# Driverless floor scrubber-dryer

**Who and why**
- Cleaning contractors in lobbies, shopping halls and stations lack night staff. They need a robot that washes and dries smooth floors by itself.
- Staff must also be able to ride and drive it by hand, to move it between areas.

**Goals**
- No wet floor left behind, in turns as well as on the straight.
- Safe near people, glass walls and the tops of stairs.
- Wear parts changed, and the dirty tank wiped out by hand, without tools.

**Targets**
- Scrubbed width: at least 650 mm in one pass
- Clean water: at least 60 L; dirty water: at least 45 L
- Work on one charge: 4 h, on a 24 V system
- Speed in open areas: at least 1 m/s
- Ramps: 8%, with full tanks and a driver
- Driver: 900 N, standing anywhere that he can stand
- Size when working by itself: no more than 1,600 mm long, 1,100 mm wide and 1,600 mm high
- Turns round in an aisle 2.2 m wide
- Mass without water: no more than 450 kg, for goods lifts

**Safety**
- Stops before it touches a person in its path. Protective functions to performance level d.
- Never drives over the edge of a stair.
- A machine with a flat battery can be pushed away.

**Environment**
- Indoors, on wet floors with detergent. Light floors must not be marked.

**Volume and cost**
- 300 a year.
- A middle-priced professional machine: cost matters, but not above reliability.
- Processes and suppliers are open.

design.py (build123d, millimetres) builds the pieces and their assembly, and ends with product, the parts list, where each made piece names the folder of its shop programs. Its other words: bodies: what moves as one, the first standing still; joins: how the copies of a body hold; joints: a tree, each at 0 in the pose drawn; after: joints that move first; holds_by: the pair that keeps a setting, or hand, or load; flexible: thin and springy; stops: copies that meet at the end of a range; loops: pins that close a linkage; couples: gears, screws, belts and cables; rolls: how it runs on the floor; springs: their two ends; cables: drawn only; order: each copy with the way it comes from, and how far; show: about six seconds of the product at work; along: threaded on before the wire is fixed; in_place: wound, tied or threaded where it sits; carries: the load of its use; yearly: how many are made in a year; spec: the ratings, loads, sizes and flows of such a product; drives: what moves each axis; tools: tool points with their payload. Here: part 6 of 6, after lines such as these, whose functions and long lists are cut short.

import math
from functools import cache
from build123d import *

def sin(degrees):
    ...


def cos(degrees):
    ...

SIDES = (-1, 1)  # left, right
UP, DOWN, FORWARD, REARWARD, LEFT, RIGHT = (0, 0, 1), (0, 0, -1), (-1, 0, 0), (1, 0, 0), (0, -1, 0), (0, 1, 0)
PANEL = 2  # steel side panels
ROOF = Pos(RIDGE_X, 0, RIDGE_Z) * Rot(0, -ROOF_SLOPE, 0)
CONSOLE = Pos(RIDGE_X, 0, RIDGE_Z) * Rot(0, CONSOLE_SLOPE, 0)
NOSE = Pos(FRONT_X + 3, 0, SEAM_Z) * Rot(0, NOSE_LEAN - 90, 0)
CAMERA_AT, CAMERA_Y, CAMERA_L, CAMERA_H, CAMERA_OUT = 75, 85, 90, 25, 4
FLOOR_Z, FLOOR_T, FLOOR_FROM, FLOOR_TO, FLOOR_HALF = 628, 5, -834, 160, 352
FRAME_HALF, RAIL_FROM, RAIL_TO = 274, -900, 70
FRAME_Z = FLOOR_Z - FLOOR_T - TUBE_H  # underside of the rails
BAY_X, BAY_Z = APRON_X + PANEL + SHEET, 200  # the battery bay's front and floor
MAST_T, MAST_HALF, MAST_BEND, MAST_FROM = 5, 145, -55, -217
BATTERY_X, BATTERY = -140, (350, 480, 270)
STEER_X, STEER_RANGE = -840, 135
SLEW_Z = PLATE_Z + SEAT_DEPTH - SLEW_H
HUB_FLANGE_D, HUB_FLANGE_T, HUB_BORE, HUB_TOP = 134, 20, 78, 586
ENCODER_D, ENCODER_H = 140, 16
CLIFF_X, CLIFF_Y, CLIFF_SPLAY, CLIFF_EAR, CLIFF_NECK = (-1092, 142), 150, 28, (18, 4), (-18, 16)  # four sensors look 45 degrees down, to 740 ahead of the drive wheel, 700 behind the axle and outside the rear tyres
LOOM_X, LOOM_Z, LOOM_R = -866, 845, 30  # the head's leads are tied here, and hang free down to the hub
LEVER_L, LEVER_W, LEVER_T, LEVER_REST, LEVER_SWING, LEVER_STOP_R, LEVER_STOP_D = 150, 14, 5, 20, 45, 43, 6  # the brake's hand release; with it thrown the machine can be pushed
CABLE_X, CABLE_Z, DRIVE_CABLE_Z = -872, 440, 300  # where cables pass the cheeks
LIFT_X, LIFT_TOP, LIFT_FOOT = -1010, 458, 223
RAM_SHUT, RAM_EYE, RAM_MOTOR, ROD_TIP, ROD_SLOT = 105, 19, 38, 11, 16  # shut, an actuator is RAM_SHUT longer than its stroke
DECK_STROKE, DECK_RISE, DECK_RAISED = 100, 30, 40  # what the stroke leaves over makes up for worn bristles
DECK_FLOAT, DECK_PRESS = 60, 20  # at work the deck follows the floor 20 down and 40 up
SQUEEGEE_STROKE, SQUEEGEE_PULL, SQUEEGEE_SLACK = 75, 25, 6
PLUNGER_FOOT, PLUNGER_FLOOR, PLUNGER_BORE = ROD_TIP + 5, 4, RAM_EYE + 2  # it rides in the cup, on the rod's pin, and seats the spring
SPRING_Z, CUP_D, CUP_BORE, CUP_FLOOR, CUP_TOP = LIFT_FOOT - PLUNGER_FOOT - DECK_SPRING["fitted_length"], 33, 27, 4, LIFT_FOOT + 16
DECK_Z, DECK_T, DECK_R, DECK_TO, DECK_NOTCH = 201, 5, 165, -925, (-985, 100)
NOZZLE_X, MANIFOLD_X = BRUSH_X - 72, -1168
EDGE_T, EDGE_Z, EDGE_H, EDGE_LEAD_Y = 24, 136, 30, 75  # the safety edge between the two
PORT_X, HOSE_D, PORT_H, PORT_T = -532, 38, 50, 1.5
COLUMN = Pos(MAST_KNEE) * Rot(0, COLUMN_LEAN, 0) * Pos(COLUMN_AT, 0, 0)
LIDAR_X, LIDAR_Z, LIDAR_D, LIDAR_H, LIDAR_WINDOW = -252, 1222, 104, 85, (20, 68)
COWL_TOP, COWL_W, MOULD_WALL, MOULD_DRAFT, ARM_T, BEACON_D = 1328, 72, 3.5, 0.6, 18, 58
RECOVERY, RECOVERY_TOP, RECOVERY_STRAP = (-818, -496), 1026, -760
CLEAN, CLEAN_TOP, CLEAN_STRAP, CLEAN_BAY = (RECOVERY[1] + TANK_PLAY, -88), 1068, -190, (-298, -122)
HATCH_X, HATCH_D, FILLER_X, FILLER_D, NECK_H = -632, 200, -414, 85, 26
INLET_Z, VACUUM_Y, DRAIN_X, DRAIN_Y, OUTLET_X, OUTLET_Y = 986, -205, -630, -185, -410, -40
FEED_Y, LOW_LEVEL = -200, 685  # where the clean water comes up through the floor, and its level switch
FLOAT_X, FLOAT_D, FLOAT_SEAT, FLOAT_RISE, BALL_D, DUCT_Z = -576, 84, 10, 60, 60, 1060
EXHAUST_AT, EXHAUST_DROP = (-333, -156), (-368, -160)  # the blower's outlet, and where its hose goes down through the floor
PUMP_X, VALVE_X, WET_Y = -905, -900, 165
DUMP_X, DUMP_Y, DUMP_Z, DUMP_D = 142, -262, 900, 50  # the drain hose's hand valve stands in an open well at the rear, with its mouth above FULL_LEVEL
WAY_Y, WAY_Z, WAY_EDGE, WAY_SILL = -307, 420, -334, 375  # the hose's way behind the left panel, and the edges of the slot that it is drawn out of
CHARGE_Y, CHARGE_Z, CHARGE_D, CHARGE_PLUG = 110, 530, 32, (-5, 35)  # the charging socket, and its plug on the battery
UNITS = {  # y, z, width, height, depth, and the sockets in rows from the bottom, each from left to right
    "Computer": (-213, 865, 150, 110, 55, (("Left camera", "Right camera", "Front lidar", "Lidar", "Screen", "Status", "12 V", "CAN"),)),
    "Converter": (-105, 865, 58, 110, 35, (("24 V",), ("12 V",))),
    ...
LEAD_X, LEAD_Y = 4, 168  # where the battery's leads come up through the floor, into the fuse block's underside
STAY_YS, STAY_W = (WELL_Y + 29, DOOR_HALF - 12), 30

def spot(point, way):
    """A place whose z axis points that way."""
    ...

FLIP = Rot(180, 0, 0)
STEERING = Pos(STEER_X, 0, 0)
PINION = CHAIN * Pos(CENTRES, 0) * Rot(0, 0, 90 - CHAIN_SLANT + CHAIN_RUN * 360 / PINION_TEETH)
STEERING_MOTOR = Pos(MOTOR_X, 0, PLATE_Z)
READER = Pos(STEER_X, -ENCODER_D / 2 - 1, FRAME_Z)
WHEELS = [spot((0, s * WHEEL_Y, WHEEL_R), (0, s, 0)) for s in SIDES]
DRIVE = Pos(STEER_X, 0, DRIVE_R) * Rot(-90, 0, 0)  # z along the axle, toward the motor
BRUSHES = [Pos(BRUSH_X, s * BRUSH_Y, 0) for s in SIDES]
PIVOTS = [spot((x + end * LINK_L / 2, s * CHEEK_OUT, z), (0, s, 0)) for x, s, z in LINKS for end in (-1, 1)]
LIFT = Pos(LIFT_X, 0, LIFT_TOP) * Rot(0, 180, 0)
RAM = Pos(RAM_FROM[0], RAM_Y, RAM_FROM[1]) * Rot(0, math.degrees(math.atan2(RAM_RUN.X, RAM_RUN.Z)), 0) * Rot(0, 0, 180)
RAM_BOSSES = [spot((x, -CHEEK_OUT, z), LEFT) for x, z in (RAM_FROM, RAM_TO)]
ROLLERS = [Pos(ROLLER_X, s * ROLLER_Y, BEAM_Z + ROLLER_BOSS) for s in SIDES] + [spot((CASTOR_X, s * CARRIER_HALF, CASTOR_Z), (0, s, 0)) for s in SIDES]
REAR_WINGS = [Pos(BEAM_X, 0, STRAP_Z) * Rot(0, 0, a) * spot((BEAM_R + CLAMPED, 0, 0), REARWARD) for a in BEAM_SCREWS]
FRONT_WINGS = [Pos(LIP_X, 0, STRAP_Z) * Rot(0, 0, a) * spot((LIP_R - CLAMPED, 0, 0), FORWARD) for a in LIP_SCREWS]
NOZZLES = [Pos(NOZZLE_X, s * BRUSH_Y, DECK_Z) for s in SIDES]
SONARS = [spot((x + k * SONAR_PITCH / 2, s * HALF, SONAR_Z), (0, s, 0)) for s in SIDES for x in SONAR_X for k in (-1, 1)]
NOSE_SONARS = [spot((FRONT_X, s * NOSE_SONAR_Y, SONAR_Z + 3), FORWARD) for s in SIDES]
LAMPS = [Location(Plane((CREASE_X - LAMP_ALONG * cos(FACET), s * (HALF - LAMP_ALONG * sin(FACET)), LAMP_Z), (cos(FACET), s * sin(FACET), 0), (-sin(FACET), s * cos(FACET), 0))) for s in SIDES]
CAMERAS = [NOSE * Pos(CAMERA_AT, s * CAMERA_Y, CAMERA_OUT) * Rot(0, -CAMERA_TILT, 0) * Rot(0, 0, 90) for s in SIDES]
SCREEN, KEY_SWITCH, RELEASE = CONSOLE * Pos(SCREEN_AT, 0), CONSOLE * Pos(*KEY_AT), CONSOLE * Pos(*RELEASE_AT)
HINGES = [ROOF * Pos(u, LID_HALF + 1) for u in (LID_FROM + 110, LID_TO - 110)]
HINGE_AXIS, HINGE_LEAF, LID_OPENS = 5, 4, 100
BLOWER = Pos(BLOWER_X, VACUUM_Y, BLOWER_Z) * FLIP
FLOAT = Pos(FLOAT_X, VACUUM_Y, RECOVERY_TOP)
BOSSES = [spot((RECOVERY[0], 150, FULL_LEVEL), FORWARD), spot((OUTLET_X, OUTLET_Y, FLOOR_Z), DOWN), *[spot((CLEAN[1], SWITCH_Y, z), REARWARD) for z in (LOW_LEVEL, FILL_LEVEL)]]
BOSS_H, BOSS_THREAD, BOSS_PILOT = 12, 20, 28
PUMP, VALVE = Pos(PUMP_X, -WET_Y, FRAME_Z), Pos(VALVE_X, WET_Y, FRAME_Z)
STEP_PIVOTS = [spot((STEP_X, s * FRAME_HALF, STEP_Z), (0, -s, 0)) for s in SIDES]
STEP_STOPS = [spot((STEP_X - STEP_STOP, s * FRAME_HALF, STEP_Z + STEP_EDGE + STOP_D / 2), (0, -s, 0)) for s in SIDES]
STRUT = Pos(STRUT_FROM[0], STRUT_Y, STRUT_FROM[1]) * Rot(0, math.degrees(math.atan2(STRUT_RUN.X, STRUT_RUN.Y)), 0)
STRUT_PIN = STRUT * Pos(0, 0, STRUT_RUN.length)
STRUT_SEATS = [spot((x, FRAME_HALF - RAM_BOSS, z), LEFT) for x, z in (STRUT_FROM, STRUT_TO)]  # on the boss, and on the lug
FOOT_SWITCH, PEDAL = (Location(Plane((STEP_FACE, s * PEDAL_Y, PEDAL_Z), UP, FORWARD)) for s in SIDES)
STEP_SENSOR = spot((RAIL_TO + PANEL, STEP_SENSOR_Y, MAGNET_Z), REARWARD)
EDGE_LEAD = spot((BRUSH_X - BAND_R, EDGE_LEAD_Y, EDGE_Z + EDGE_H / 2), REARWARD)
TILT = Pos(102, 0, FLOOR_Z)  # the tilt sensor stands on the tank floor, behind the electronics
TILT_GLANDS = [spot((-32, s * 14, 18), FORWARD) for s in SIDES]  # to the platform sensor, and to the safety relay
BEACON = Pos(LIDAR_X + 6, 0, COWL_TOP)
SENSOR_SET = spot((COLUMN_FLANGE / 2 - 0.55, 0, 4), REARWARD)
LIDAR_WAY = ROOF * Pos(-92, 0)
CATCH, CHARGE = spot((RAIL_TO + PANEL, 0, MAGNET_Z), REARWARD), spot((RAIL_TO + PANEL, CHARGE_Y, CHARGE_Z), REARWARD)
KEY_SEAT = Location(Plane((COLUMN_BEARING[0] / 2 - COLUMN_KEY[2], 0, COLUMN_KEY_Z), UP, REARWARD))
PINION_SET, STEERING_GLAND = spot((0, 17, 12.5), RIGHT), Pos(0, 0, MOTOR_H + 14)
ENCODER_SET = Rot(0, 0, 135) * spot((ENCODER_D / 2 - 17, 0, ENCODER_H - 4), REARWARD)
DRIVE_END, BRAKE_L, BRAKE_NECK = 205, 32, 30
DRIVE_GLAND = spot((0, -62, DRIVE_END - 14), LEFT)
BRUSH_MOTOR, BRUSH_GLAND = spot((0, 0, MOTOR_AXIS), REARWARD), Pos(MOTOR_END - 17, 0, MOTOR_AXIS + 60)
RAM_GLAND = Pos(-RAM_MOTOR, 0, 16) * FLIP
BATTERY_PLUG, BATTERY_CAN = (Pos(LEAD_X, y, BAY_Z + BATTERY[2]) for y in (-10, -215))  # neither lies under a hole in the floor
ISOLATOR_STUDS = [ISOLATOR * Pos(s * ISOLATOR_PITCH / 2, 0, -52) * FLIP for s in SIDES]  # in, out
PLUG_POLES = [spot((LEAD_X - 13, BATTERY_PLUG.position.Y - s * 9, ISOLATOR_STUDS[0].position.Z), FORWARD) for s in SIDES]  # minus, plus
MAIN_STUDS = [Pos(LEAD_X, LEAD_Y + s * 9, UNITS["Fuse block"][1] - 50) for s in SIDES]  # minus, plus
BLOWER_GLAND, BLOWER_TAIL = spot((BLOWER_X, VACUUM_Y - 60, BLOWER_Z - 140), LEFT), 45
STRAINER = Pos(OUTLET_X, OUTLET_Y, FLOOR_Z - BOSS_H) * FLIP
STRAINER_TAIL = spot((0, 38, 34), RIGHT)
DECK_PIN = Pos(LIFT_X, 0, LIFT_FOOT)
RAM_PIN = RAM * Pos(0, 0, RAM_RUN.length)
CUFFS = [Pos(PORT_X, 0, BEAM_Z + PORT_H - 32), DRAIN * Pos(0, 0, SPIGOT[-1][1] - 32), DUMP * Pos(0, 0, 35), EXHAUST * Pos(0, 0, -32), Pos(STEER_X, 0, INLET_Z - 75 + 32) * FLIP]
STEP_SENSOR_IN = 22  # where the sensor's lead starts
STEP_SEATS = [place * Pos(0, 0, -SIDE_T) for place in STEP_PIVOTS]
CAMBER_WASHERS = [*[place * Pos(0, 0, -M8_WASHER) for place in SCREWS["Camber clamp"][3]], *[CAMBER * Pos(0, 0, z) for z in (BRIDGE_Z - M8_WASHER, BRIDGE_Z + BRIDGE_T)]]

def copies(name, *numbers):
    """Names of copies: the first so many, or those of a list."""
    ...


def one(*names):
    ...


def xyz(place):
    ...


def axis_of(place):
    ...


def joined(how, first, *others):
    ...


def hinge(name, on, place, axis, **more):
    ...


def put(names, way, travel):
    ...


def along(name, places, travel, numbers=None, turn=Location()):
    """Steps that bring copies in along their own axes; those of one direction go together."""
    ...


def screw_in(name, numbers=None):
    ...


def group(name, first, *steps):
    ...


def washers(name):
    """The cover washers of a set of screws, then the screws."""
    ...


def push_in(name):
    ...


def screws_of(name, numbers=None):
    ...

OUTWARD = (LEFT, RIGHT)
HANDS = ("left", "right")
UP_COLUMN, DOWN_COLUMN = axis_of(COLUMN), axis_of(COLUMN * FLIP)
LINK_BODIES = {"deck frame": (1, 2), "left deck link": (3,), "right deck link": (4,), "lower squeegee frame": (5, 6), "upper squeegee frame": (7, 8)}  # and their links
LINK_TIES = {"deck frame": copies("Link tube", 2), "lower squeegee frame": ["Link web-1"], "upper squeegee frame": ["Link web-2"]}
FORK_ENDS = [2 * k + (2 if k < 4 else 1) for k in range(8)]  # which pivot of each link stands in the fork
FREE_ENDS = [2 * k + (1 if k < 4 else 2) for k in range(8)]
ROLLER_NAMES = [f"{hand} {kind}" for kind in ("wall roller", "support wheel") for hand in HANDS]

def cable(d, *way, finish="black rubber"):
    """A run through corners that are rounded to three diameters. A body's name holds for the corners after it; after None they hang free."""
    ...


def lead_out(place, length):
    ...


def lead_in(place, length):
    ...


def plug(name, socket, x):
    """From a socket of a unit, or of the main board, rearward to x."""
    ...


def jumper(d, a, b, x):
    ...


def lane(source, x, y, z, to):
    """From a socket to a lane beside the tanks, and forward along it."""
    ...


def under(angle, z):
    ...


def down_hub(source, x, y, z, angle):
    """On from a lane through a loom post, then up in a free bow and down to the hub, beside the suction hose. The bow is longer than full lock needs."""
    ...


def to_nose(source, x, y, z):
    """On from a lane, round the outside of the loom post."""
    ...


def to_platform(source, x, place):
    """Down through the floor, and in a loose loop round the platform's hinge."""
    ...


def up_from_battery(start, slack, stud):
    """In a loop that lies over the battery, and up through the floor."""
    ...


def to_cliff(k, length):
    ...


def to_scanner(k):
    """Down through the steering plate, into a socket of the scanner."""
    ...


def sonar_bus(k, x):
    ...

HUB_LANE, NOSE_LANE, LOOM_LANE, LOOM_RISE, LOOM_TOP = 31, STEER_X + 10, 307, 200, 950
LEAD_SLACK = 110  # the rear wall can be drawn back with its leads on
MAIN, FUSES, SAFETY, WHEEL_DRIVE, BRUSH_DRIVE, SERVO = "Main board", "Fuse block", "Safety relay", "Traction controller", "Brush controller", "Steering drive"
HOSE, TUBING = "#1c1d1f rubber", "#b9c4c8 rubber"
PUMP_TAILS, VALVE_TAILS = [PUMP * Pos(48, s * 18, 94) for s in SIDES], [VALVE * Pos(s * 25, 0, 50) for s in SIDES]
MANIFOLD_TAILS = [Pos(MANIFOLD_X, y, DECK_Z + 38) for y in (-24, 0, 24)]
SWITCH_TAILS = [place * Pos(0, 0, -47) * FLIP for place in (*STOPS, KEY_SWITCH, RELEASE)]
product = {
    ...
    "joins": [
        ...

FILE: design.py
        *[[f"Wheel bearing outer-{k + 1}", f"Wheel centre-{k // 2 + 1}", "press"] for k in range(4)],
        *[[f"Cap ring-{k}", f"Wheel centre-{k}", "press"] for k in (1, 2)],
        *joined("press", "Column housing-1", *copies("Column bearing outer", 2)),
        *[[cuff, tail, "press"] for cuff, tail in zip([*copies("Hose cuff", 4), "Swivel cuff-1"], one("Suction port", "Spigot", "Dump valve", "Blower", "Inlet elbow"))],
        # Clips and magnets
        *[[clip, cuff, "clamp"] for clip, cuff in zip(copies("Hose clip", 6), [*copies("Hose cuff", (2, 3, 4)), *one("Swivel cuff", "Air duct", "Air duct")])],
        [*one("Drain clip", "Dump valve"), "clamp"],
        *[[f"Brush ring-{k // 3 + 1}", f"Brush magnet-{k + 1}", "magnet"] for k in range(6)],
    ],
    "joints": [
        *[hinge(f"{hand} wheel", "frame", place, RIGHT) for hand, place in zip(HANDS, WHEELS)],
        hinge("steering", "frame", STEERING * Pos(0, 0, SLEW_Z), UP, moves="fork", range=[-STEER_RANGE, STEER_RANGE]),
        hinge("pinion", "frame", PINION, UP),
        hinge("traction", "fork", DRIVE, LEFT, moves="drive wheel"),
        hinge("brake release", "fork", DRIVE * Pos(0, 0, DRIVE_END + BRAKE_L), RIGHT, moves="brake lever", range=[0, LEVER_SWING], holds_by=["Traction brake-1", "Brake lever-1"]),
        *[hinge(name, "fork", PIVOTS[FORK_ENDS[links[0] - 1] - 1], RIGHT) for name, links in LINK_BODIES.items()],
        hinge("deck", "deck frame", PIVOTS[FREE_ENDS[0] - 1], RIGHT),
        hinge("squeegee", "lower squeegee frame", PIVOTS[FREE_ENDS[4] - 1], RIGHT),
        hinge("deck actuator", "fork", LIFT, RIGHT),
        hinge("squeegee actuator", "fork", RAM, RIGHT),
        {"name": "deck lift", "type": "slide", "on": "deck actuator", "moves": "deck rod", "at": xyz(LIFT), "axis": axis_of(LIFT), "range": [-DECK_RISE, DECK_RAISED], "after": {"deck float": 0}},
        {"name": "squeegee lift", "type": "slide", "on": "squeegee actuator", "moves": "squeegee rod", "at": xyz(RAM), "axis": axis_of(RAM), "range": [-SQUEEGEE_PULL, 0], "after": {"squeegee float": 0}},
        {"name": "deck float", "type": "slide", "on": "deck", "moves": "deck plunger", "at": xyz(DECK_PIN), "axis": list(DOWN), "range": [0, DECK_FLOAT], "holds_by": "load", "after": {"deck lift": DECK_RAISED}},  # the floor ends both lifts here; at work the rods run on by DECK_PRESS and SQUEEGEE_SLACK, which moves only the floats
        {"name": "squeegee float", "type": "slide", "on": "squeegee rod", "moves": "squeegee bush", "at": xyz(RAM_PIN), "axis": axis_of(RAM * FLIP), "range": [0, ROD_SLOT], "holds_by": "load"},
        *[hinge(f"{hand} brush", "deck", place * Pos(0, 0, DECK_Z), UP) for hand, place in zip(HANDS, BRUSHES)],
        *[hinge(name, "squeegee", place, axis_of(place)) for name, place in zip(ROLLER_NAMES, ROLLERS)],
        hinge("hand wheel", "frame", COLUMN, UP_COLUMN, holds_by=["Drag ring-1", "Hand wheel-1"]),
        hinge("platform", "frame", STEP_PIVOTS[0], RIGHT, range=[0, 90], holds_by=["Catch magnet-1", "Platform-1"]),
        hinge("gas strut", "frame", STRUT, RIGHT),
        {"name": "strut rod", "type": "slide", "on": "gas strut", "moves": "strut rod", "at": xyz(STRUT), "axis": axis_of(STRUT)},
        hinge("lid", "frame", HINGES[0] * Pos(0, 0, HINGE_AXIS), axis_of(ROOF * spot((0, 0, 0), FORWARD)), range=[0, LID_OPENS], holds_by=["Hinge base-1", "Hinge leaf-1"]),
        {"name": "float", "type": "slide", "on": "frame", "moves": "float ball", "at": xyz(FLOAT), "axis": list(UP), "range": [0, FLOAT_RISE], "holds_by": "load"},
    ],
    "stops": [
        {"joint": "platform", "at": 0, "between": ["Platform-1", "Catch magnet-1"]},
        {"joint": "platform", "at": 90, "between": ["Platform-1", "Step pin-1"]},
        {"joint": "lid", "at": 0, "between": ["Lid-1", "Lid ledge-1"]},
        {"joint": "lid", "at": LID_OPENS, "between": ["Hinge leaf-1", "Hinge base-1"]},
        *[{"joint": "brake release", "at": end, "between": ["Brake lever-1", "Traction brake-1"]} for end in (0, LEVER_SWING)],
        *[{"joint": "float", "at": end, "between": ["Float ball-1", "Float cage-1"]} for end in (0, FLOAT_RISE)],
        *[{"joint": "deck float", "at": end, "between": ["Clevis pin-2", "Spring cup-1"]} for end in (0, DECK_FLOAT)],
        *[{"joint": "squeegee float", "at": end, "between": ["Rod bush-1", "Squeegee rod-1"]} for end in (0, ROD_SLOT)],
    ],
    "springs": [{"copy": "Deck spring-1", "from": ["deck", [LIFT_X, 0, SPRING_Z]], "to": ["deck plunger", [LIFT_X, 0, LIFT_FOOT - PLUNGER_FOOT]]}],
    "loops": [
        *[{"between": [name, carried], "at": xyz(PIVOTS[FREE_ENDS[LINK_BODIES[name][0] - 1] - 1]), "axis": list(RIGHT)} for name, carried in (("left deck link", "deck"), ("right deck link", "deck"), ("upper squeegee frame", "squeegee"))],
        {"between": ["deck rod", "deck plunger"], "at": xyz(DECK_PIN), "axis": list(RIGHT)},
        {"between": ["squeegee bush", "squeegee"], "at": xyz(RAM_PIN), "axis": list(RIGHT)},
        {"between": ["strut rod", "platform"], "at": xyz(STRUT_PIN), "axis": list(RIGHT)},
    ],
    "couples": [{"follows": "pinion", "drive": "steering", "between": ["Pinion-1", "Chain wheel-1"], "belt": "Chain-1"}],
    "rolls": {"along": list(FORWARD), "wheels": [["traction", "Drive tyre-1"], ["left wheel", "Rear tyre-1"], ["right wheel", "Rear tyre-2"]], "driven_by": "traction"},
    "drives": [
        {"joint": "steering", "by": one("Steering motor", "Steering shaft"), "rated": 85, "peak": 170, "speed": 60},
        {"joint": "traction", "by": one("Traction motor", "Traction flange"), "rated": 75, "peak": 150, "speed": 504, "brake": True},
        *[{"joint": f"{lift.lower()} lift", "by": one(f"{lift} actuator", f"{lift} rod"), "rated": 1500, "peak": 1500, "speed": 12} for lift in ("Deck", "Squeegee")],
        *[{"joint": f"{hand} brush", "by": [f"Brush motor-{k + 1}", f"Brush shaft-{k + 1}"], "rated": 15, "peak": 30, "speed": 1320} for k, hand in enumerate(HANDS)],
    ],
    "tools": [{"on": "Tank floor-1", "at": [CLEAN[0], 0, FLOOR_Z], "payload_kg": 125}],  # both tanks full; the 90 kg driver stands on the platform, under loads
    # Rails
    #   24 V power, 125 A rated and 225 A for seconds: battery > plug > isolator > 200 A fuse > twin contactor > the fuse block's switched bar, all in 50 mm2; minus returns to its minus bar
    #     80 A fuse, two single 16 mm2 leads: traction controller, 45 A, 90 A peak
    #     80 A fuse, two single 16 mm2 leads: brush controller, 61 A, 101 A peak
    #     30 A fuse, 2 x 2.5 mm2: steering drive, 12 A, 25 A peak
    #     10 A fuse, 2 x 1.5 mm2: the main board's switched plane, for both lifts, pump and water valve, 7.5 A
    #   24 V control, from ahead of the contactor: the key works the fuse block's relay > 3 A to the main board's logic, lamps and sonars, 10 A to the converter, 3 A to the safety relay, its scanner and its sensors
    #   12 V, 10 A: converter > computer > roof lidar and touchscreen; 5 V over USB to the cameras
    #   5 V, 0.5 A: the main board's regulator > its microcontroller, the pedal, the hand wheel's sensor and the actuators' feedback
    #   charging, 29.2 V 50 A from a wall charger: socket > the battery's own protected inlet
    # Drivers and inputs
    #   traction controller: traction motor 45 A (90 A peak), its brake, the switch of the brake's release and its encoder, in one hybrid cable; it repeats the encoder to the safety relay
    #   brush controller: two brush motors, 20 A each, and the blower, 21 A
    #   steering drive: steering motor 12 A (25 A peak) with its encoder, and the ring encoder; it follows the hand wheel by wire
    #   main board: two bridges for the actuators, 3 A each; fused switches for pump, valve, lamps and beacon; inputs for levels and sonars, and two each for pedal and hand wheel, which must agree
    #     the clean tank's two switches share one input; the full switch is told by its resistor
    #   safety relay: both stop buttons, safety scanner, safety edge, four cliff sensors, foot switch, release button, and platform and tilt sensors, which share a socket, two channels each; four inputs are free; with the platform down, nothing runs unless the foot switch is held
    #     it feeds and monitors the contactor's coils, so a stop cuts all six drives, blower and water, and lets the brake fall in; it stops too if the computer's pulse on the status lead fails
    #     it watches the speed: 1.1 m/s ahead, which stops in 580 mm, only while the scanner's field of 700 mm beyond the bumper is free; 0.15 m/s, which stops within the edge's stroke on the level, with the field taken; 0.3 m/s downhill, in reverse and past 45 degrees of steering; downhill a taken field stops the machine
    #     with the platform up it stops the machine when the drive wheel turns backward, unless the release button is held; the steering angle comes from the computer, and is not rated yet
    #     after a stop by scanner, edge or cliff sensor, the release button mutes that sensor while it is held, for 0.15 m/s away from it; the stop buttons are never muted
    #   CAN: computer > main board > steering drive > traction controller > brush controller > battery
    # The last eight runs are hoses; ear clips hold the small ones on their barbs, and ties hold the runs to the tank straps, loom posts and fork; neither is drawn
    "cables": [
        # Power
        cable(14, *lead_out(PLUG_POLES[1], LEAD_SLACK), *lead_in(ISOLATOR_STUDS[0], LEAD_SLACK + 29), finish="red rubber"),
        *[cable(14, *up_from_battery(start, slack, stud), finish=finish) for start, slack, stud, finish in zip((PLUG_POLES[0], ISOLATOR_STUDS[1]), (LEAD_SLACK, LEAD_SLACK + 60), MAIN_STUDS, ("black rubber", "red rubber"))],
        jumper(14, (FUSES, "To contactor"), ("Contactor", "In"), 107),
        jumper(14, ("Contactor", "Out"), (FUSES, "From contactor"), 80),
        jumper(9, (FUSES, "Traction plus"), (WHEEL_DRIVE, "Plus"), 59),
        jumper(9, (FUSES, "Traction minus"), (WHEEL_DRIVE, "Minus"), 68),
        jumper(9, (FUSES, "Brush plus"), (BRUSH_DRIVE, "Plus"), 80),
        jumper(9, (FUSES, "Brush minus"), (BRUSH_DRIVE, "Minus"), 89),
        jumper(9, (FUSES, "Steering"), (SERVO, "Power"), 71),
        jumper(8, (FUSES, "Board"), (MAIN, "Supply"), 59),
        jumper(6, (FUSES, "Converter"), ("Converter", "24 V"), 44),
        jumper(5, (FUSES, "Relay"), (SAFETY, "Power"), 50),
        jumper(6, ("Converter", "12 V"), ("Computer", "12 V"), 80),
        cable(6, *plug(FUSES, "Key", 71), (71, 150, 800), (71, -120, 935), (55, -150, 975), *lead_in(SWITCH_TAILS[2], 24)),
        cable(12, *lead_out(CHARGE * Pos(0, 0, -40) * FLIP, LEAD_SLACK + 7), (RAIL_TO + PANEL - 47 - LEAD_SLACK, CHARGE_PLUG[1], CHARGE_Z), (*CHARGE_PLUG, CHARGE_Z), (*CHARGE_PLUG, BAY_Z + BATTERY[2] + 14)),
        # CAN
        jumper(5, ("Computer", "CAN"), (MAIN, "Computer bus"), 53),
        jumper(5, (MAIN, "Drive bus"), (SERVO, "CAN in"), 44),
        jumper(5, (SERVO, "CAN out"), (WHEEL_DRIVE, "CAN in"), 56),
        jumper(5, (WHEEL_DRIVE, "CAN out"), (BRUSH_DRIVE, "CAN in"), 44),
        cable(5, *lead_out(BATTERY_CAN * Pos(0, 0, 14), 30), (LEAD_X, -LEAD_Y, FRAME_Z - 40), (LEAD_X, -LEAD_Y, FLOOR_Z + 26), (47, -LEAD_Y - 20, FLOOR_Z + 26), *plug(BRUSH_DRIVE, "CAN out", 47)[::-1]),
        # The stop circuit
        jumper(6, (SAFETY, "Coil"), ("Contactor", "Coil"), 65),
        jumper(4, (SAFETY, "Status"), ("Computer", "Status"), 86),
        cable(5, *plug(SAFETY, "Console stop", 59), (59, 200, 925), (59, -205, 915), *lead_in(SWITCH_TAILS[0], 18)),
        cable(5, *lane((SAFETY, "Nose stop"), 53, 305, 900, RECOVERY[0] + 10), (-930, 200, 900), *lead_in(SWITCH_TAILS[1], 50)),
        cable(4, *down_hub((SAFETY, "Edge"), 104, 319, LOOM_Z - 4, 145), under(145, 405), (-915, 35, 385), None, (-1000, 35, 385), "deck", (-1070, 35, 320), (-1130, EDGE_LEAD_Y, 240),
              (MANIFOLD_X - 4, EDGE_LEAD_Y, 240), *lead_in(EDGE_LEAD, MANIFOLD_X - 4 - EDGE_LEAD.position.X)),
        jumper(5, (SAFETY, "Speed"), (WHEEL_DRIVE, "Speed"), 50),
        cable(5, *plug(SAFETY, "Release", 62), *lead_in(SWITCH_TAILS[3], 18)),
        cable(5, *to_nose((SAFETY, "Scanner"), 110, 322, 735), *to_scanner(1)),
        *[cable(4, *to_nose((SAFETY, f"{hand} front cliff"), x, SIDES[k] * 318, 765), (-1045, SIDES[k] * 165, 775), *to_cliff(k, 45)) for k, (hand, x) in enumerate((("Left", 80), ("Right", 122)))],
        *[cable(4, *plug(SAFETY, f"{hand} rear cliff", x), (x, SIDES[k] * (CLIFF_Y - 20), 680), *to_cliff(k + 2, 12)) for k, (hand, x) in enumerate((("Left", 116), ("Right", 119)))],
        cable(4, *to_platform((SAFETY, "Foot switch"), 116, FOOT_SWITCH)),
        cable(4, *plug(SAFETY, "Platform", 80), (80, 205, 660), *lead_in(TILT * TILT_GLANDS[1], 25)),
        cable(4, *lead_out(TILT * TILT_GLANDS[0], 40), (LEAD_X + 12, LEAD_Y, 660), (LEAD_X + 12, LEAD_Y, 570), *lead_in(STEP_SENSOR * Pos(0, 0, -STEP_SENSOR_IN) * FLIP, 32)),
        # Motors and actuators
        cable(14, *down_hub((WHEEL_DRIVE, "Motor"), 86, LOOM_LANE - 5, LOOM_Z, 90), under(90, DRIVE_CABLE_Z), *lead_in(DRIVE * DRIVE_GLAND, DRIVE_CABLE_Z - (DRIVE * DRIVE_GLAND).position.Z)),
        *[cable(9, *down_hub((BRUSH_DRIVE, name), x, s * (LOOM_LANE + 8), LOOM_Z + 5, s * 128), under(s * 128, CABLE_Z + 6), (CABLE_X - 6, s * 100, CABLE_Z + 6), None, brush * Pos(0, 0, DECK_Z) * BRUSH_GLAND * Pos(0, 0, 120), "deck", brush * Pos(0, 0, DECK_Z) * BRUSH_GLAND)
          for s, brush, name, x in zip(SIDES, BRUSHES, ("Left brush", "Right brush"), (68, 98))],
        cable(6, *down_hub((MAIN, "Deck lift"), 92, -317, LOOM_Z - 5, 195), under(195, 468), None, LIFT * RAM_GLAND * Pos(0, 0, 28), "deck actuator", LIFT * RAM_GLAND * Pos(0, 0, 6)),
        cable(6, *down_hub((MAIN, "Squeegee lift"), 74, -302, LOOM_Z - 5, 270), under(270, CABLE_Z - 6), (CABLE_X - 8, -95, CABLE_Z - 10), None, RAM * RAM_GLAND * Pos(0, 0, 75), "squeegee actuator", RAM * RAM_GLAND * Pos(0, 0, 6)),
        cable(9, *to_nose((SERVO, "Motor"), 71, 305, 800), *lead_in(STEERING_MOTOR * STEERING_GLAND, 45)),
        cable(8, *lane((BRUSH_DRIVE, "Blower"), 68, -305, BLOWER_GLAND.position.Z, BLOWER_GLAND.position.X), BLOWER_GLAND),
        cable(5, *to_nose((MAIN, "Pump"), 59, -322, 755), (-1000, -190, 755), *lead_in(PUMP * spot((-70, 0, 40), FORWARD), 25)),
        cable(5, *lane((MAIN, "Water valve"), 44, 305, 742, NOSE_LANE), (STEER_X - 12, 215, 742), *lead_in(VALVE * Pos(0, 0, 66), 70)),
        # Sensors and lamps
        cable(5, *lane((SERVO, "Encoder"), 86, -305, 735, STEER_X), *lead_in(READER * Pos(0, -22, ENCODER_H + 6), 148)),
        *[cable(5, *to_nose(("Computer", name), x, -305, z), (-1000, camera.position.Y - 40, z + 45), *lead_in(camera * Pos(0, 0, -CAMERA_H) * FLIP, 45))
          for name, camera, x, z in zip(("Left camera", "Right camera"), CAMERAS, (47, 83), (775, 792))],
        cable(5, *to_nose(("Computer", "Front lidar"), 44, -322, 735), *to_scanner(0)),
        cable(6, *plug("Computer", "Screen", 53), (53, -100, 962), *lead_in(SCREEN * Pos(30, -70, -24) * FLIP, 24)),
        cable(6, *plug("Computer", "Lidar", 74), (74, -155, 965), (-90, -158, 1085), (-285, -120, 1098), (-277, -2, 1125), LIDAR_WAY * Pos(0, -2, -2), *lead_in(Pos(LIDAR_X, 0, LIDAR_Z + 6) * FLIP, 24)),
        cable(3, *plug(MAIN, "Beacon", 47), (47, 155, 965), (-90, 155, 1090), (-285, 120, 1112), (-268, 5, 1125), LIDAR_WAY * Pos(0, 5, 10), (-225, 6, LIDAR_Z - 15), (-178, 0, LIDAR_Z - 15), (-178, 0, COWL_TOP - 10), *lead_in(BEACON * Pos(20, 0) * FLIP, 10)),
        cable(4, *plug(MAIN, "Hand wheel", 50), (50, 168, 965), (-90, 168, 1090), (-200, 168, 1095), *lead_in(COLUMN * Pos(0, 0, -MAST_T - 14) * FLIP, 22)),
        cable(4, *to_platform((MAIN, "Pedal"), 77, PEDAL)),
        cable(4, *lane((MAIN, "Clean level"), 65, -305, 705, -47), *lead_in(Pos(0, -2) * BOSSES[2] * Pos(0, 0, BOSS_H + 14), 15)),
        cable(4, *lead_out(Pos(0, 2) * BOSSES[2] * Pos(0, 0, BOSS_H + 14), 15), *lead_in(BOSSES[3] * Pos(0, 0, BOSS_H + 14), 15)),
        cable(4, *lane((MAIN, "Dirty level"), 47, 305, 925, RECOVERY[0] + 5), *lead_in(BOSSES[0] * Pos(0, 0, BOSS_H + 14), 24)),
        *[cable(4, *lane((MAIN, name), x, s * 322, 712, NOSE_LANE), lamp * Pos(0, -s * 110, -30), *lead_in(lamp * Pos(0, 0, -PANEL - 10) * FLIP, 28)) for s, lamp, name, x in zip(SIDES, LAMPS, ("Left lamp", "Right lamp"), (47, 59))],
        *sonar_bus(0, 71),
        *sonar_bus(1, 110),
        # Clean water, suction, exhaust and drain
        cable(14, *lead_out(STRAINER * STRAINER_TAIL, OUTLET_Y - FEED_Y - STRAINER_TAIL.position.Y), (OUTLET_X, FEED_Y, 712), (OUTLET_X, -305, 712), (PUMP_X + 48, -305, 712), *lead_in(PUMP_TAILS[0], 53), finish=TUBING),
        cable(14, *lead_out(PUMP_TAILS[1], 48), (VALVE_X - 25, -60, 707), *lead_in(VALVE_TAILS[0], 92), finish=TUBING),
        cable(12, *lead_out(VALVE_TAILS[1], 130), (LOOM_X - 20, LOOM_RISE, LOOM_Z), None, (LOOM_X - 20, LOOM_RISE, LOOM_TOP), under(162, LOOM_TOP), "fork", under(162, HUB_TOP), under(162, 400), (-915, 45, 362), None, (-1000, 50, 362), "deck", (-1070, 45, 335), *lead_in(MANIFOLD_TAILS[1], 62), finish=TUBING),
        *[cable(11, "deck", *lead_out(tail, 38), *lead_in(nozzle * Pos(0, 0, 28), 48), finish=TUBING) for tail, nozzle in zip(MANIFOLD_TAILS[::2], NOZZLES)],
        cable(44, CUFFS[4] * Pos(0, 0, 48), "fork", (STEER_X, 0, HUB_TOP), (STEER_X, 0, 372), None, (PORT_X, 0, 372), "squeegee", CUFFS[0] * Pos(0, 0, 48), finish=HOSE),
        cable(44, *lead_out(CUFFS[3] * Pos(0, 0, 48), 30), (*EXHAUST_DROP, FLOOR_Z + 35), (*EXHAUST_DROP, FRAME_Z), finish=HOSE),  # it blows out under the chassis
        # The drain is a stretch hose: taken from its clip and drawn out at the rear, it reaches a gully or a bucket 1 m away
        cable(44, CUFFS[1] * Pos(0, 0, 48), (DRAIN_X, DRAIN_Y, 436), (BAY_X - 90, WAY_Y - 8, WAY_Z + 2), (BAY_X + 90, WAY_Y - 3, WAY_Z), (DUMP_X, WAY_Y, WAY_Z), (DUMP_X, WAY_Y, FLOOR_Z + 30), *lead_in(CUFFS[2] * Pos(0, 0, 48), 28), finish=HOSE),
    ],
    "order": [
        # The chassis is welded in a jig
        {"put": ["Rail-1"]},
        put(copies("Cross tube", 3) + one("Rear tube"), RIGHT, 50),
        put(["Rail-2"], RIGHT, 50),
        put(one("Steering plate"), DOWN, 50),
        put(copies("Stop post", 2), DOWN, 50),
        put(one("Side plate"), LEFT, 50),
        put(one("Battery tray", "Axle tube"), RIGHT, 600),
        put(["Side plate-2"], RIGHT, 50),
        put(one("Front wall"), DOWN, 450),
        *along("Stub axle", WHEELS, 60),
        *along("Step pin", STEP_STOPS, 20),
        *along("Step boss", STEP_SEATS, 20, turn=FLIP),
        put(["Ram boss-3"], LEFT, 30),
        *[put([f"Panel lug-{k + 1}", f"Panel stop-{k + 1}"], way, 30) for k, way in enumerate(OUTWARD)],
        put(one("Tank floor"), UP, 50),
        put(copies("Rim post", 4), UP, 60),
        put(one("Bulkhead"), UP, 60),
        put(copies("Post", 2) + copies("Tank stop", 2) + copies("Loom post", 2) + copies("Flank post", 4), UP, 60),
        put(one("Mast"), UP, 200),
        put(one("Nose bracket"), FORWARD, 100),
        put(copies("Nose lug", 2), REARWARD, 30),
        *[step for name in ("Large grommet", "Grommet", "Hose grommet", "Nose grommet") for step in push_in(name)],
        group("cameras", one("Camera shelf"), put(copies("Camera", 2), axis_of(NOSE), 40), *screw_in("Shelf screw")),
        put(["@cameras"], axis_of(NOSE * FLIP), 60),
        put(one("Fascia"), axis_of(NOSE), 30),
        *screw_in("Camera screw"),
        # Steering
        put(one("Slew outer", "Slew inner"), DOWN, 100),
        *screw_in("Bearing screw"),
        group("steering gear", one("Steering motor", "Steering shaft"), put(one("Motor plate"), DOWN, 80), *screw_in("Motor screw"), put(one("Pinion"), DOWN, 40), *along("Pinion screw", [PINION * PINION_SET], 10)),
        put(["@steering gear"], DOWN, 260),
        put(copies("Tension washer", 4), DOWN, 5),
        *screw_in("Tension screw"),
        group("hub", one("Steering hub"), put(one("Hub dowel"), UP, 35), put(one("Chain wheel"), UP, 80), put(one("Fork spacer"), UP, 80)),
        put(["@hub"], DOWN, 120),
        *screw_in("Stack screw"),
        {"put": one("Chain"), "in_place": "threaded"},
        {"put": one("Encoder ring"), "path": [[0, 0, 36], [-45, 0, 0], [0, 0, 300]]},
        *along("Encoder screw", [ENCODER_SET], 400),
        put(one("Hub collar"), UP, 60),
        put(one("Encoder reader"), UP, 400),
        put(screws_of("Reader screw"), UP, 400),
        put(one("Left guard", "Right guard"), DOWN, 80),
        *screw_in("Guard screw"),
        put(one("Front lidar"), DOWN, 80),
        *screw_in("Scanner screw"),
        put(copies("Cliff sensor", 2), DOWN, 30),
        *screw_in("Cliff screw", range(1, 5)),
        # The head is built on a bench
        *[group(name, copies("Link", links[:1]), *([put(LINK_TIES[name], RIGHT, 20), put(copies("Link", links[1:]), RIGHT, 20)] if name in LINK_TIES else []),
                *along("Link bush", PIVOTS, 15, [2 * k - j for k in links for j in (1, 0)], FLIP)) for name, links in LINK_BODIES.items()],
        group(
            "deck", one("Deck"),
            put(copies("Tower", 2), UP, 30), put(one("Spring cup", "Bumper band"), DOWN, 120), put(copies("Nozzle", 2), UP, 30), put(copies("Nozzle nut", 2), DOWN, 20), *push_in("Deck grommet"), put(one("Safety edge"), FORWARD, 220),
            put(["@deck frame"], UP, 160), put(one("Deck spring"), UP, 160), put(one("Deck plunger"), UP, 160), put(one("Deck actuator", "Deck rod"), UP, 160), put(["Clevis pin-2"], LEFT, 42), put(["Pin clip-2"], FORWARD, 20),
        ),
        group("uprights", one("Camber bridge"), *[put([f"Carrier side-{k + 1}"], out, 20) for k, out in enumerate(OUTWARD)], put(["Ram boss-2"], LEFT, 30)),
        group(
            "carrier", one("Carrier"),
            put(copies("Camber lug", 2), UP, 30), put(copies("Castor lug", 2), DOWN, 30), *screw_in("Camber screw"), put(copies("Camber nut", 2), UP, 70), put(["Camber washer-3"], UP, 40),
            put(["@uprights"], UP, 70), *along("Camber washer", CAMBER_WASHERS, 20, (1, 2, 4)), *screw_in("Camber clamp"), put(["Camber nut-3"], UP, 20),
        ),
        group("squeegee ram", one("Squeegee actuator", "Squeegee rod"), put(one("Rod bush"), LEFT, 25)),
        group("shroud", one("Shroud"), put(copies("Shroud cleat", 2), DOWN, 80)),
        group(
            "head", one("Fork top"),
            put(one("Drive cheek", "Free cheek") + copies("Fork lug", 2), DOWN, 30),
            put(["Brace-1"], FORWARD, 100), put(["Brace-2"], REARWARD, 100), put(one("Ram boss"), LEFT, 30), *push_in("Cheek grommet"),
            put(["@deck"], FORWARD, 300), put(["@lower squeegee frame"], REARWARD, 200), put(["@upper squeegee frame"], REARWARD, 200), put(["@carrier"], REARWARD, 200),
            *[put([f"@{hand} deck link"], out, 60) for hand, out in zip(HANDS, OUTWARD)],
            *along("Link pivot", PIVOTS, 25),
            put(one("Clevis pin"), LEFT, 42), put(one("Pin clip"), FORWARD, 20),
            put(["@squeegee ram"], LEFT, 60), *along("Ram pivot", RAM_BOSSES, 35),
            put(copies("Brush motor", 2) + copies("Brush shaft", 2), UP, 400), *screw_in("Gearbox screw"),
            put(one("Manifold"), UP, 30), *screw_in("Manifold screw"), put(one("Bumper"), FORWARD, 300), *washers("Bumper screw"),
            put(["@shroud"], UP, 400), *screw_in("Shroud screw"),
        ),
        put(["@head"], DOWN, 500),
        *screw_in("Fork screw"),
        group("drive wheel", one("Drive rim"), put(one("Drive tyre"), LEFT, 90)),  # each tyre comes out of its mould on its rim
        group("drive unit", one("Traction motor", "Traction brake", "Brake lever", "Traction flange"), put(["@drive wheel"], LEFT, 90), *screw_in("Rim screw")),
        put(["@drive unit"], DOWN, 300),
        put(screws_of("Drive screw"), RIGHT, 400),
        put(copies("Brush hub", 2), DOWN, 60),
        put(copies("End washer", 2), DOWN, 30),
        *screw_in("Hub screw"),
        put(copies("Brush magnet", 6), DOWN, 15),
        *[put([f"Brush plate-{k}", f"Brush ring-{k}", f"Bristles-{k}"], DOWN, 100) for k in (1, 2)],
        *along("Roller", ROLLERS, 30, (3, 4)),
        *along("Roller pivot", ROLLERS, 35, (3, 4)),
        group(
            "beam", one("Beam top"),
            put(one("Beam wall", "Beam lip"), DOWN, 30), put(copies("Beam end", 2) + copies("Beam boss", (3, 4)), DOWN, 50), put(one("Suction port") + copies("Beam boss", 2), UP, 30),
            put(one("Rear blade"), REARWARD, 250), put(one("Rear strap"), REARWARD, 250), put(one("Front blade"), FORWARD, 250), put(one("Front strap"), FORWARD, 250),
            *along("Wing screw", REAR_WINGS + FRONT_WINGS, 12), *along("Roller", ROLLERS, 30, (1, 2)), *along("Roller pivot", ROLLERS, 35, (1, 2)), put(one("Hose cuff"), UP, 40),
        ),
        put(["@beam"], DOWN, 180),
        put(copies("Star knob", 2), UP, 20),
        # Rear wheels, battery and platform
        *[step for k, (hand, out, back) in enumerate(zip(HANDS, OUTWARD, OUTWARD[::-1])) for step in (
            group(f"{hand} wheel", [f"Wheel centre-{k + 1}"], put([f"Rear tyre-{k + 1}"], out, 80), put([f"Wheel bearing {ring}-{2 * k + 1}" for ring in ("inner", "outer")], back, 30),
                  put([f"Wheel spacer-{k + 1}"], out, 50), put([f"Wheel bearing {ring}-{2 * k + 2}" for ring in ("inner", "outer")], out, 30)),
            put([f"@{hand} wheel"], out, 90))],
        *along("Wheel washer", WHEELS, 15),
        *screw_in("Wheel bolt"),
        *[step for k, out in enumerate(OUTWARD) for step in (group(f"{HANDS[k]} cap", [f"Hub cap-{k + 1}"], put([f"Cap ring-{k + 1}"], OUTWARD[1 - k], 10)), put([f"@{HANDS[k]} cap"], out, 20))],
        put(one("Battery"), REARWARD, 500),
        *screw_in("Battery screw"),
        group("rear wall", one("Rear wall"), put(one("Catch magnet", "Charging socket", "Platform sensor", "Isolator", "Isolator knob"), REARWARD, 60), put(one("Catch nut", "Socket nut", "Sensor nut", "Isolator nut"), FORWARD, 60)),
        put(["@rear wall"], REARWARD, 140),
        *screw_in("Wall screw"),
        put(copies("Cliff sensor", (3, 4)), DOWN, 30),
        *screw_in("Cliff screw", range(5, 9)),
        put(one("Gas strut", "Strut rod"), REARWARD, 100),
        *along("Strut pivot", STRUT_SEATS, 30, (1,)),
        group("platform", one("Platform"), put(one("Strut lug"), FORWARD, 20), put(one("Mat"), FORWARD, 20), put(one("Pedal", "Foot switch"), FORWARD, 20), *screw_in("Pedal screw")),
        put(["@platform"], REARWARD, 100),
        put(copies("Platform washer", 2), REARWARD, 60),
        *along("Platform pivot", STEP_PIVOTS, 40),
        *along("Strut pivot", STRUT_SEATS, 30, (2,)),
        # Electronics, tanks and water
        group("electronics", one("Electronics tray"), put(one(*UNITS) + copies("Standoff", 6), REARWARD, 90), *screw_in("Unit screw"), put(one("Main board"), REARWARD, 90), *screw_in("Board screw")),
        put(["@electronics"], REARWARD, 200),
        *screw_in("Tray screw"),
        put(one("Tilt sensor"), UP, 60),
        *screw_in("Tilt screw"),
        put(one("Pump", "Water valve"), UP, 100),
        *screw_in("Pump screw"),
        group(
            "clean tank", one("Clean tank"),
            put(one("Filler neck"), UP, 20), put(one("Overflow pipe"), DOWN, 440), *along("Tank boss", BOSSES, 20, (2, 3, 4)), put(copies("Boss ring", (3, 4)), REARWARD, 10), put(["Level switch-2", "Full switch-1"], REARWARD, 80),
            put(one("Filler gasket"), UP, 20), put(one("Filler cap"), UP, 35), put(one("Clean strap"), UP, 450),
        ),
        {"put": ["@clean tank"], "path": [[-17, 0, 13], [-100, 0, 0], [0, 0, 47], [-210, 0, 0], [0, 0, 600]]},  # in under the mast
        group("blower", one("Blower stand"), put(one("Blower"), DOWN, 50), *screw_in("Blower screw"), put(["Hose cuff-4"], DOWN, 40), put(["Hose clip-3"], DOWN, 50)),
        {"put": ["@blower"], "path": [[0, 0, 10], [-120, 0, 0], [0, 0, 500]]},
        *washers("Stand screw"),

        group(
            "recovery tank", one("Recovery tank"),
            put(one("Hatch neck"), UP, 20), put(one("Tank boss"), FORWARD, 20), put(one("Spigot"), DOWN, 20), put(one("Boss ring"), FORWARD, 10), put(one("Level switch"), FORWARD, 80),
            put(one("Inlet elbow"), FORWARD, 140), put(one("Swivel cuff"), DOWN, 40), put(["Hose clip-4"], DOWN, 50),
            *push_in("Float grommet"), put(one("Float cage", "Float ball"), UP, 140), put(["Hose clip-5"], REARWARD, 30), put(one("Air duct"), REARWARD, 40), put(["Hose clip-6"], DOWN, 30),
            {"put": one("Float screen"), "path": [[0, 0, -120], [HATCH_X - FLOAT_X, -VACUUM_Y, 0], [0, 0, 300]]}, {"put": one("Basket", "Basket lid"), "path": [[30, 0, 0], [0, 0, 150]]},
            put(one("Hatch gasket"), UP, 20), put(one("Hatch cap"), UP, 35),
        ),
        put(["@recovery tank"], UP, 500),
        put(one("Recovery strap"), UP, 450),
        *screw_in("Strap screw"),
        put(["Boss ring-2", "Hose cuff-2"], DOWN, 50),
        put(["Strainer-1", "Hose clip-1"], DOWN, 120),
        # Covers
        *[step for k, hand in enumerate(("Left", "Right")) for step in (
            group(f"{hand} panel", [f"{hand} panel-1"], *along("Sonar", SONARS, 35, range(4 * k + 1, 4 * k + 5)), *along("Sonar nut", SONARS, 30, range(4 * k + 1, 4 * k + 5), FLIP), *along("Lamp", LAMPS, 20, (k + 1,), FLIP),
                  *screw_in("Lamp screw", (2 * k + 1, 2 * k + 2)), *([] if k else [put(one("Edge trim"), (0, cos(45), sin(45)), 20)])),
            put([f"@{hand} panel"], OUTWARD[k], 380),
            group(f"{hand} rail", [f"Flank rail-{k + 1}"], put(copies("Flank insert", range(3 * k + 1, 3 * k + 4)), DOWN, 10)),
            group(f"{hand} flank", [f"{hand} flank-1"], put([f"Louvre-{k + 1}", f"Top strip-{k + 1}", f"{hand} belt-1"], OUTWARD[1 - k], 200), put([f"@{hand} rail"], OUTWARD[1 - k], 200),
                  put([f"Cleat-{k + 5}", *copies("Flank cleat", (2 * k + 1, 2 * k + 2, k + 5))], OUTWARD[1 - k], 60)),
            put([f"@{hand} flank"], OUTWARD[k], 200))],
        *screw_in("Panel screw"),
        *along("Sonar", SONARS + NOSE_SONARS, 35, (9, 10)),
        {"put": copies("Sonar nut", (9, 10)), "path": [[75, 0, 0], [0, 0, 700]]},
        *screw_in("Flank screw"),
        put(copies("Stay", 2), UP, 50),
        {"put": copies("Stay screw", 2), "path": [[0, 0, 20], [0, -STAY_W, 0], [100, 0, 0]]},
        group("hose well", one("Hose well"), put(one("Drain clip"), REARWARD, 20), *screw_in("Dump screw")),
        put(["@hose well"], REARWARD, 100),
        *screw_in("Well screw"),
        *[step for k, hand in enumerate(("Left", "Right")) for step in (
            group(f"{hand} corner", [f"{hand} corner-1"], put([f"{hand} rear belt-1", *copies("Cleat", (2 * k + 1, 2 * k + 2))], OUTWARD[1 - k], 100)),
            put([f"@{hand} corner"], OUTWARD[k], 100))],
        *screw_in("Cleat screw"),
        group(
            "column", one("Column housing"),
            put(one("Column bearing inner", "Column bearing outer"), DOWN_COLUMN, 50), put(one("Column spacer"), UP_COLUMN, 130), put(["Column bearing inner-2", "Column bearing outer-2"], UP_COLUMN, 20),
            put(one("Column shaft"), DOWN_COLUMN, 210), put(one("Sensor magnet"), DOWN_COLUMN, 30), put(one("Angle sensor"), DOWN_COLUMN, 30),
            *along("Sensor screw", [COLUMN * SENSOR_SET], 25), *along("Column key", [COLUMN * KEY_SEAT], 10), put(one("Drag ring"), UP_COLUMN, 50),
        ),
        group(
            "console", one("Console"),
            put(one("Touchscreen"), axis_of(CONSOLE), 40), *screw_in("Screen screw"), put(one("Stop button", "Stop head", "Key switch", "Key", "Release button"), axis_of(CONSOLE), 60), put(copies("Button nut", (1, 3, 4)), axis_of(CONSOLE * FLIP), 50),
        ),
        put(["@console"], UP, 400),
        *washers("Console screw"),
        *push_in("Mast grommet"),
        put(["@column"], UP_COLUMN, 120),
        *screw_in("Column screw"),
        group("pedestal", one("Left cowl"), put(one("Right cowl"), RIGHT, 60), put(one("Pedestal"), FORWARD, 40), put(one("Beacon", "Beacon dome"), UP, 30), put(one("Beacon nut"), DOWN, 20), put(one("Lidar", "Lidar window"), FORWARD, 130), *screw_in("Lidar screw")),
        put(["@pedestal"], UP_COLUMN, 220),
        *washers("Pedestal screw"),
        put(one("Hand wheel"), UP_COLUMN, 60),
        put(["End washer-3"], UP_COLUMN, 60),
        *screw_in("Hand wheel screw"),
        group(
            "hood", one("Hood"),
            put(one("Lid ledge"), axis_of(ROOF * FLIP), 50), put(one("Lid"), axis_of(ROOF), 20), put(copies("Hinge base", 2) + copies("Hinge leaf", 2), axis_of(ROOF), 20), *screw_in("Hinge screw"), put(copies("Hinge nut", 8), axis_of(ROOF * FLIP), 20),
            put(["Stop button-2", "Stop head-2"], axis_of(NOSE), 60), put(["Button nut-2"], axis_of(NOSE * FLIP), 50),
        ),
        put(["@hood"], (-sin(25), 0, cos(25)), 500),
        *washers("Hood screw"),
        group("door", one("Service door"), put(copies("Door baffle", 2), FORWARD, 20)),
        put(["@door"], REARWARD, 50),
        *washers("Door screw"),
        group("dump valve", one("Dump valve"), put(["Hose cuff-3"], DOWN, 40), put(["Hose clip-2"], DOWN, 50)),
        put(["@dump valve"], REARWARD, 80),
    ],
    "show": [
        {"move": {"deck lift": DECK_RAISED, "deck float": 0, "squeegee lift": 0, "squeegee float": 0}, "seconds": 1},
        {"move": {"traction": 400, "left brush": 1440, "right brush": -1440}, "seconds": 1.8, "steady": True},
        {"move": {"steering": 80, "hand wheel": 120, "left brush": 2160, "right brush": -2160}, "seconds": 1.2},
        {"move": {"steering": -60, "hand wheel": -90, "left brush": 3240, "right brush": -3240}, "seconds": 1.4},
        {"move": {"steering": 0, "hand wheel": 0, "deck lift": -DECK_RISE, "deck float": 0, "squeegee lift": -SQUEEGEE_PULL, "squeegee float": 0}, "seconds": 1.2},
    ],
    "carries": [{"on": ["Tank floor-1"], "newtons": 1230}],  # 125 L of water
    "spec": {
        "grams": 360000,
        "volts": 24,
        "run_hours": 4,
        "size": [1450, 980, 1417],
        "loads": [{"joint": "platform", "newtons": 900}],
        "flows": [{"of": "air", "bar": 0.17, "in": [STEER_X, 0, INLET_Z - 70], "out": xyz(BLOWER * Pos(0, 0, -10)), "open": {"float": 0}, "shut": {"float": FLOAT_RISE}, "bore": 25}],
    },
}
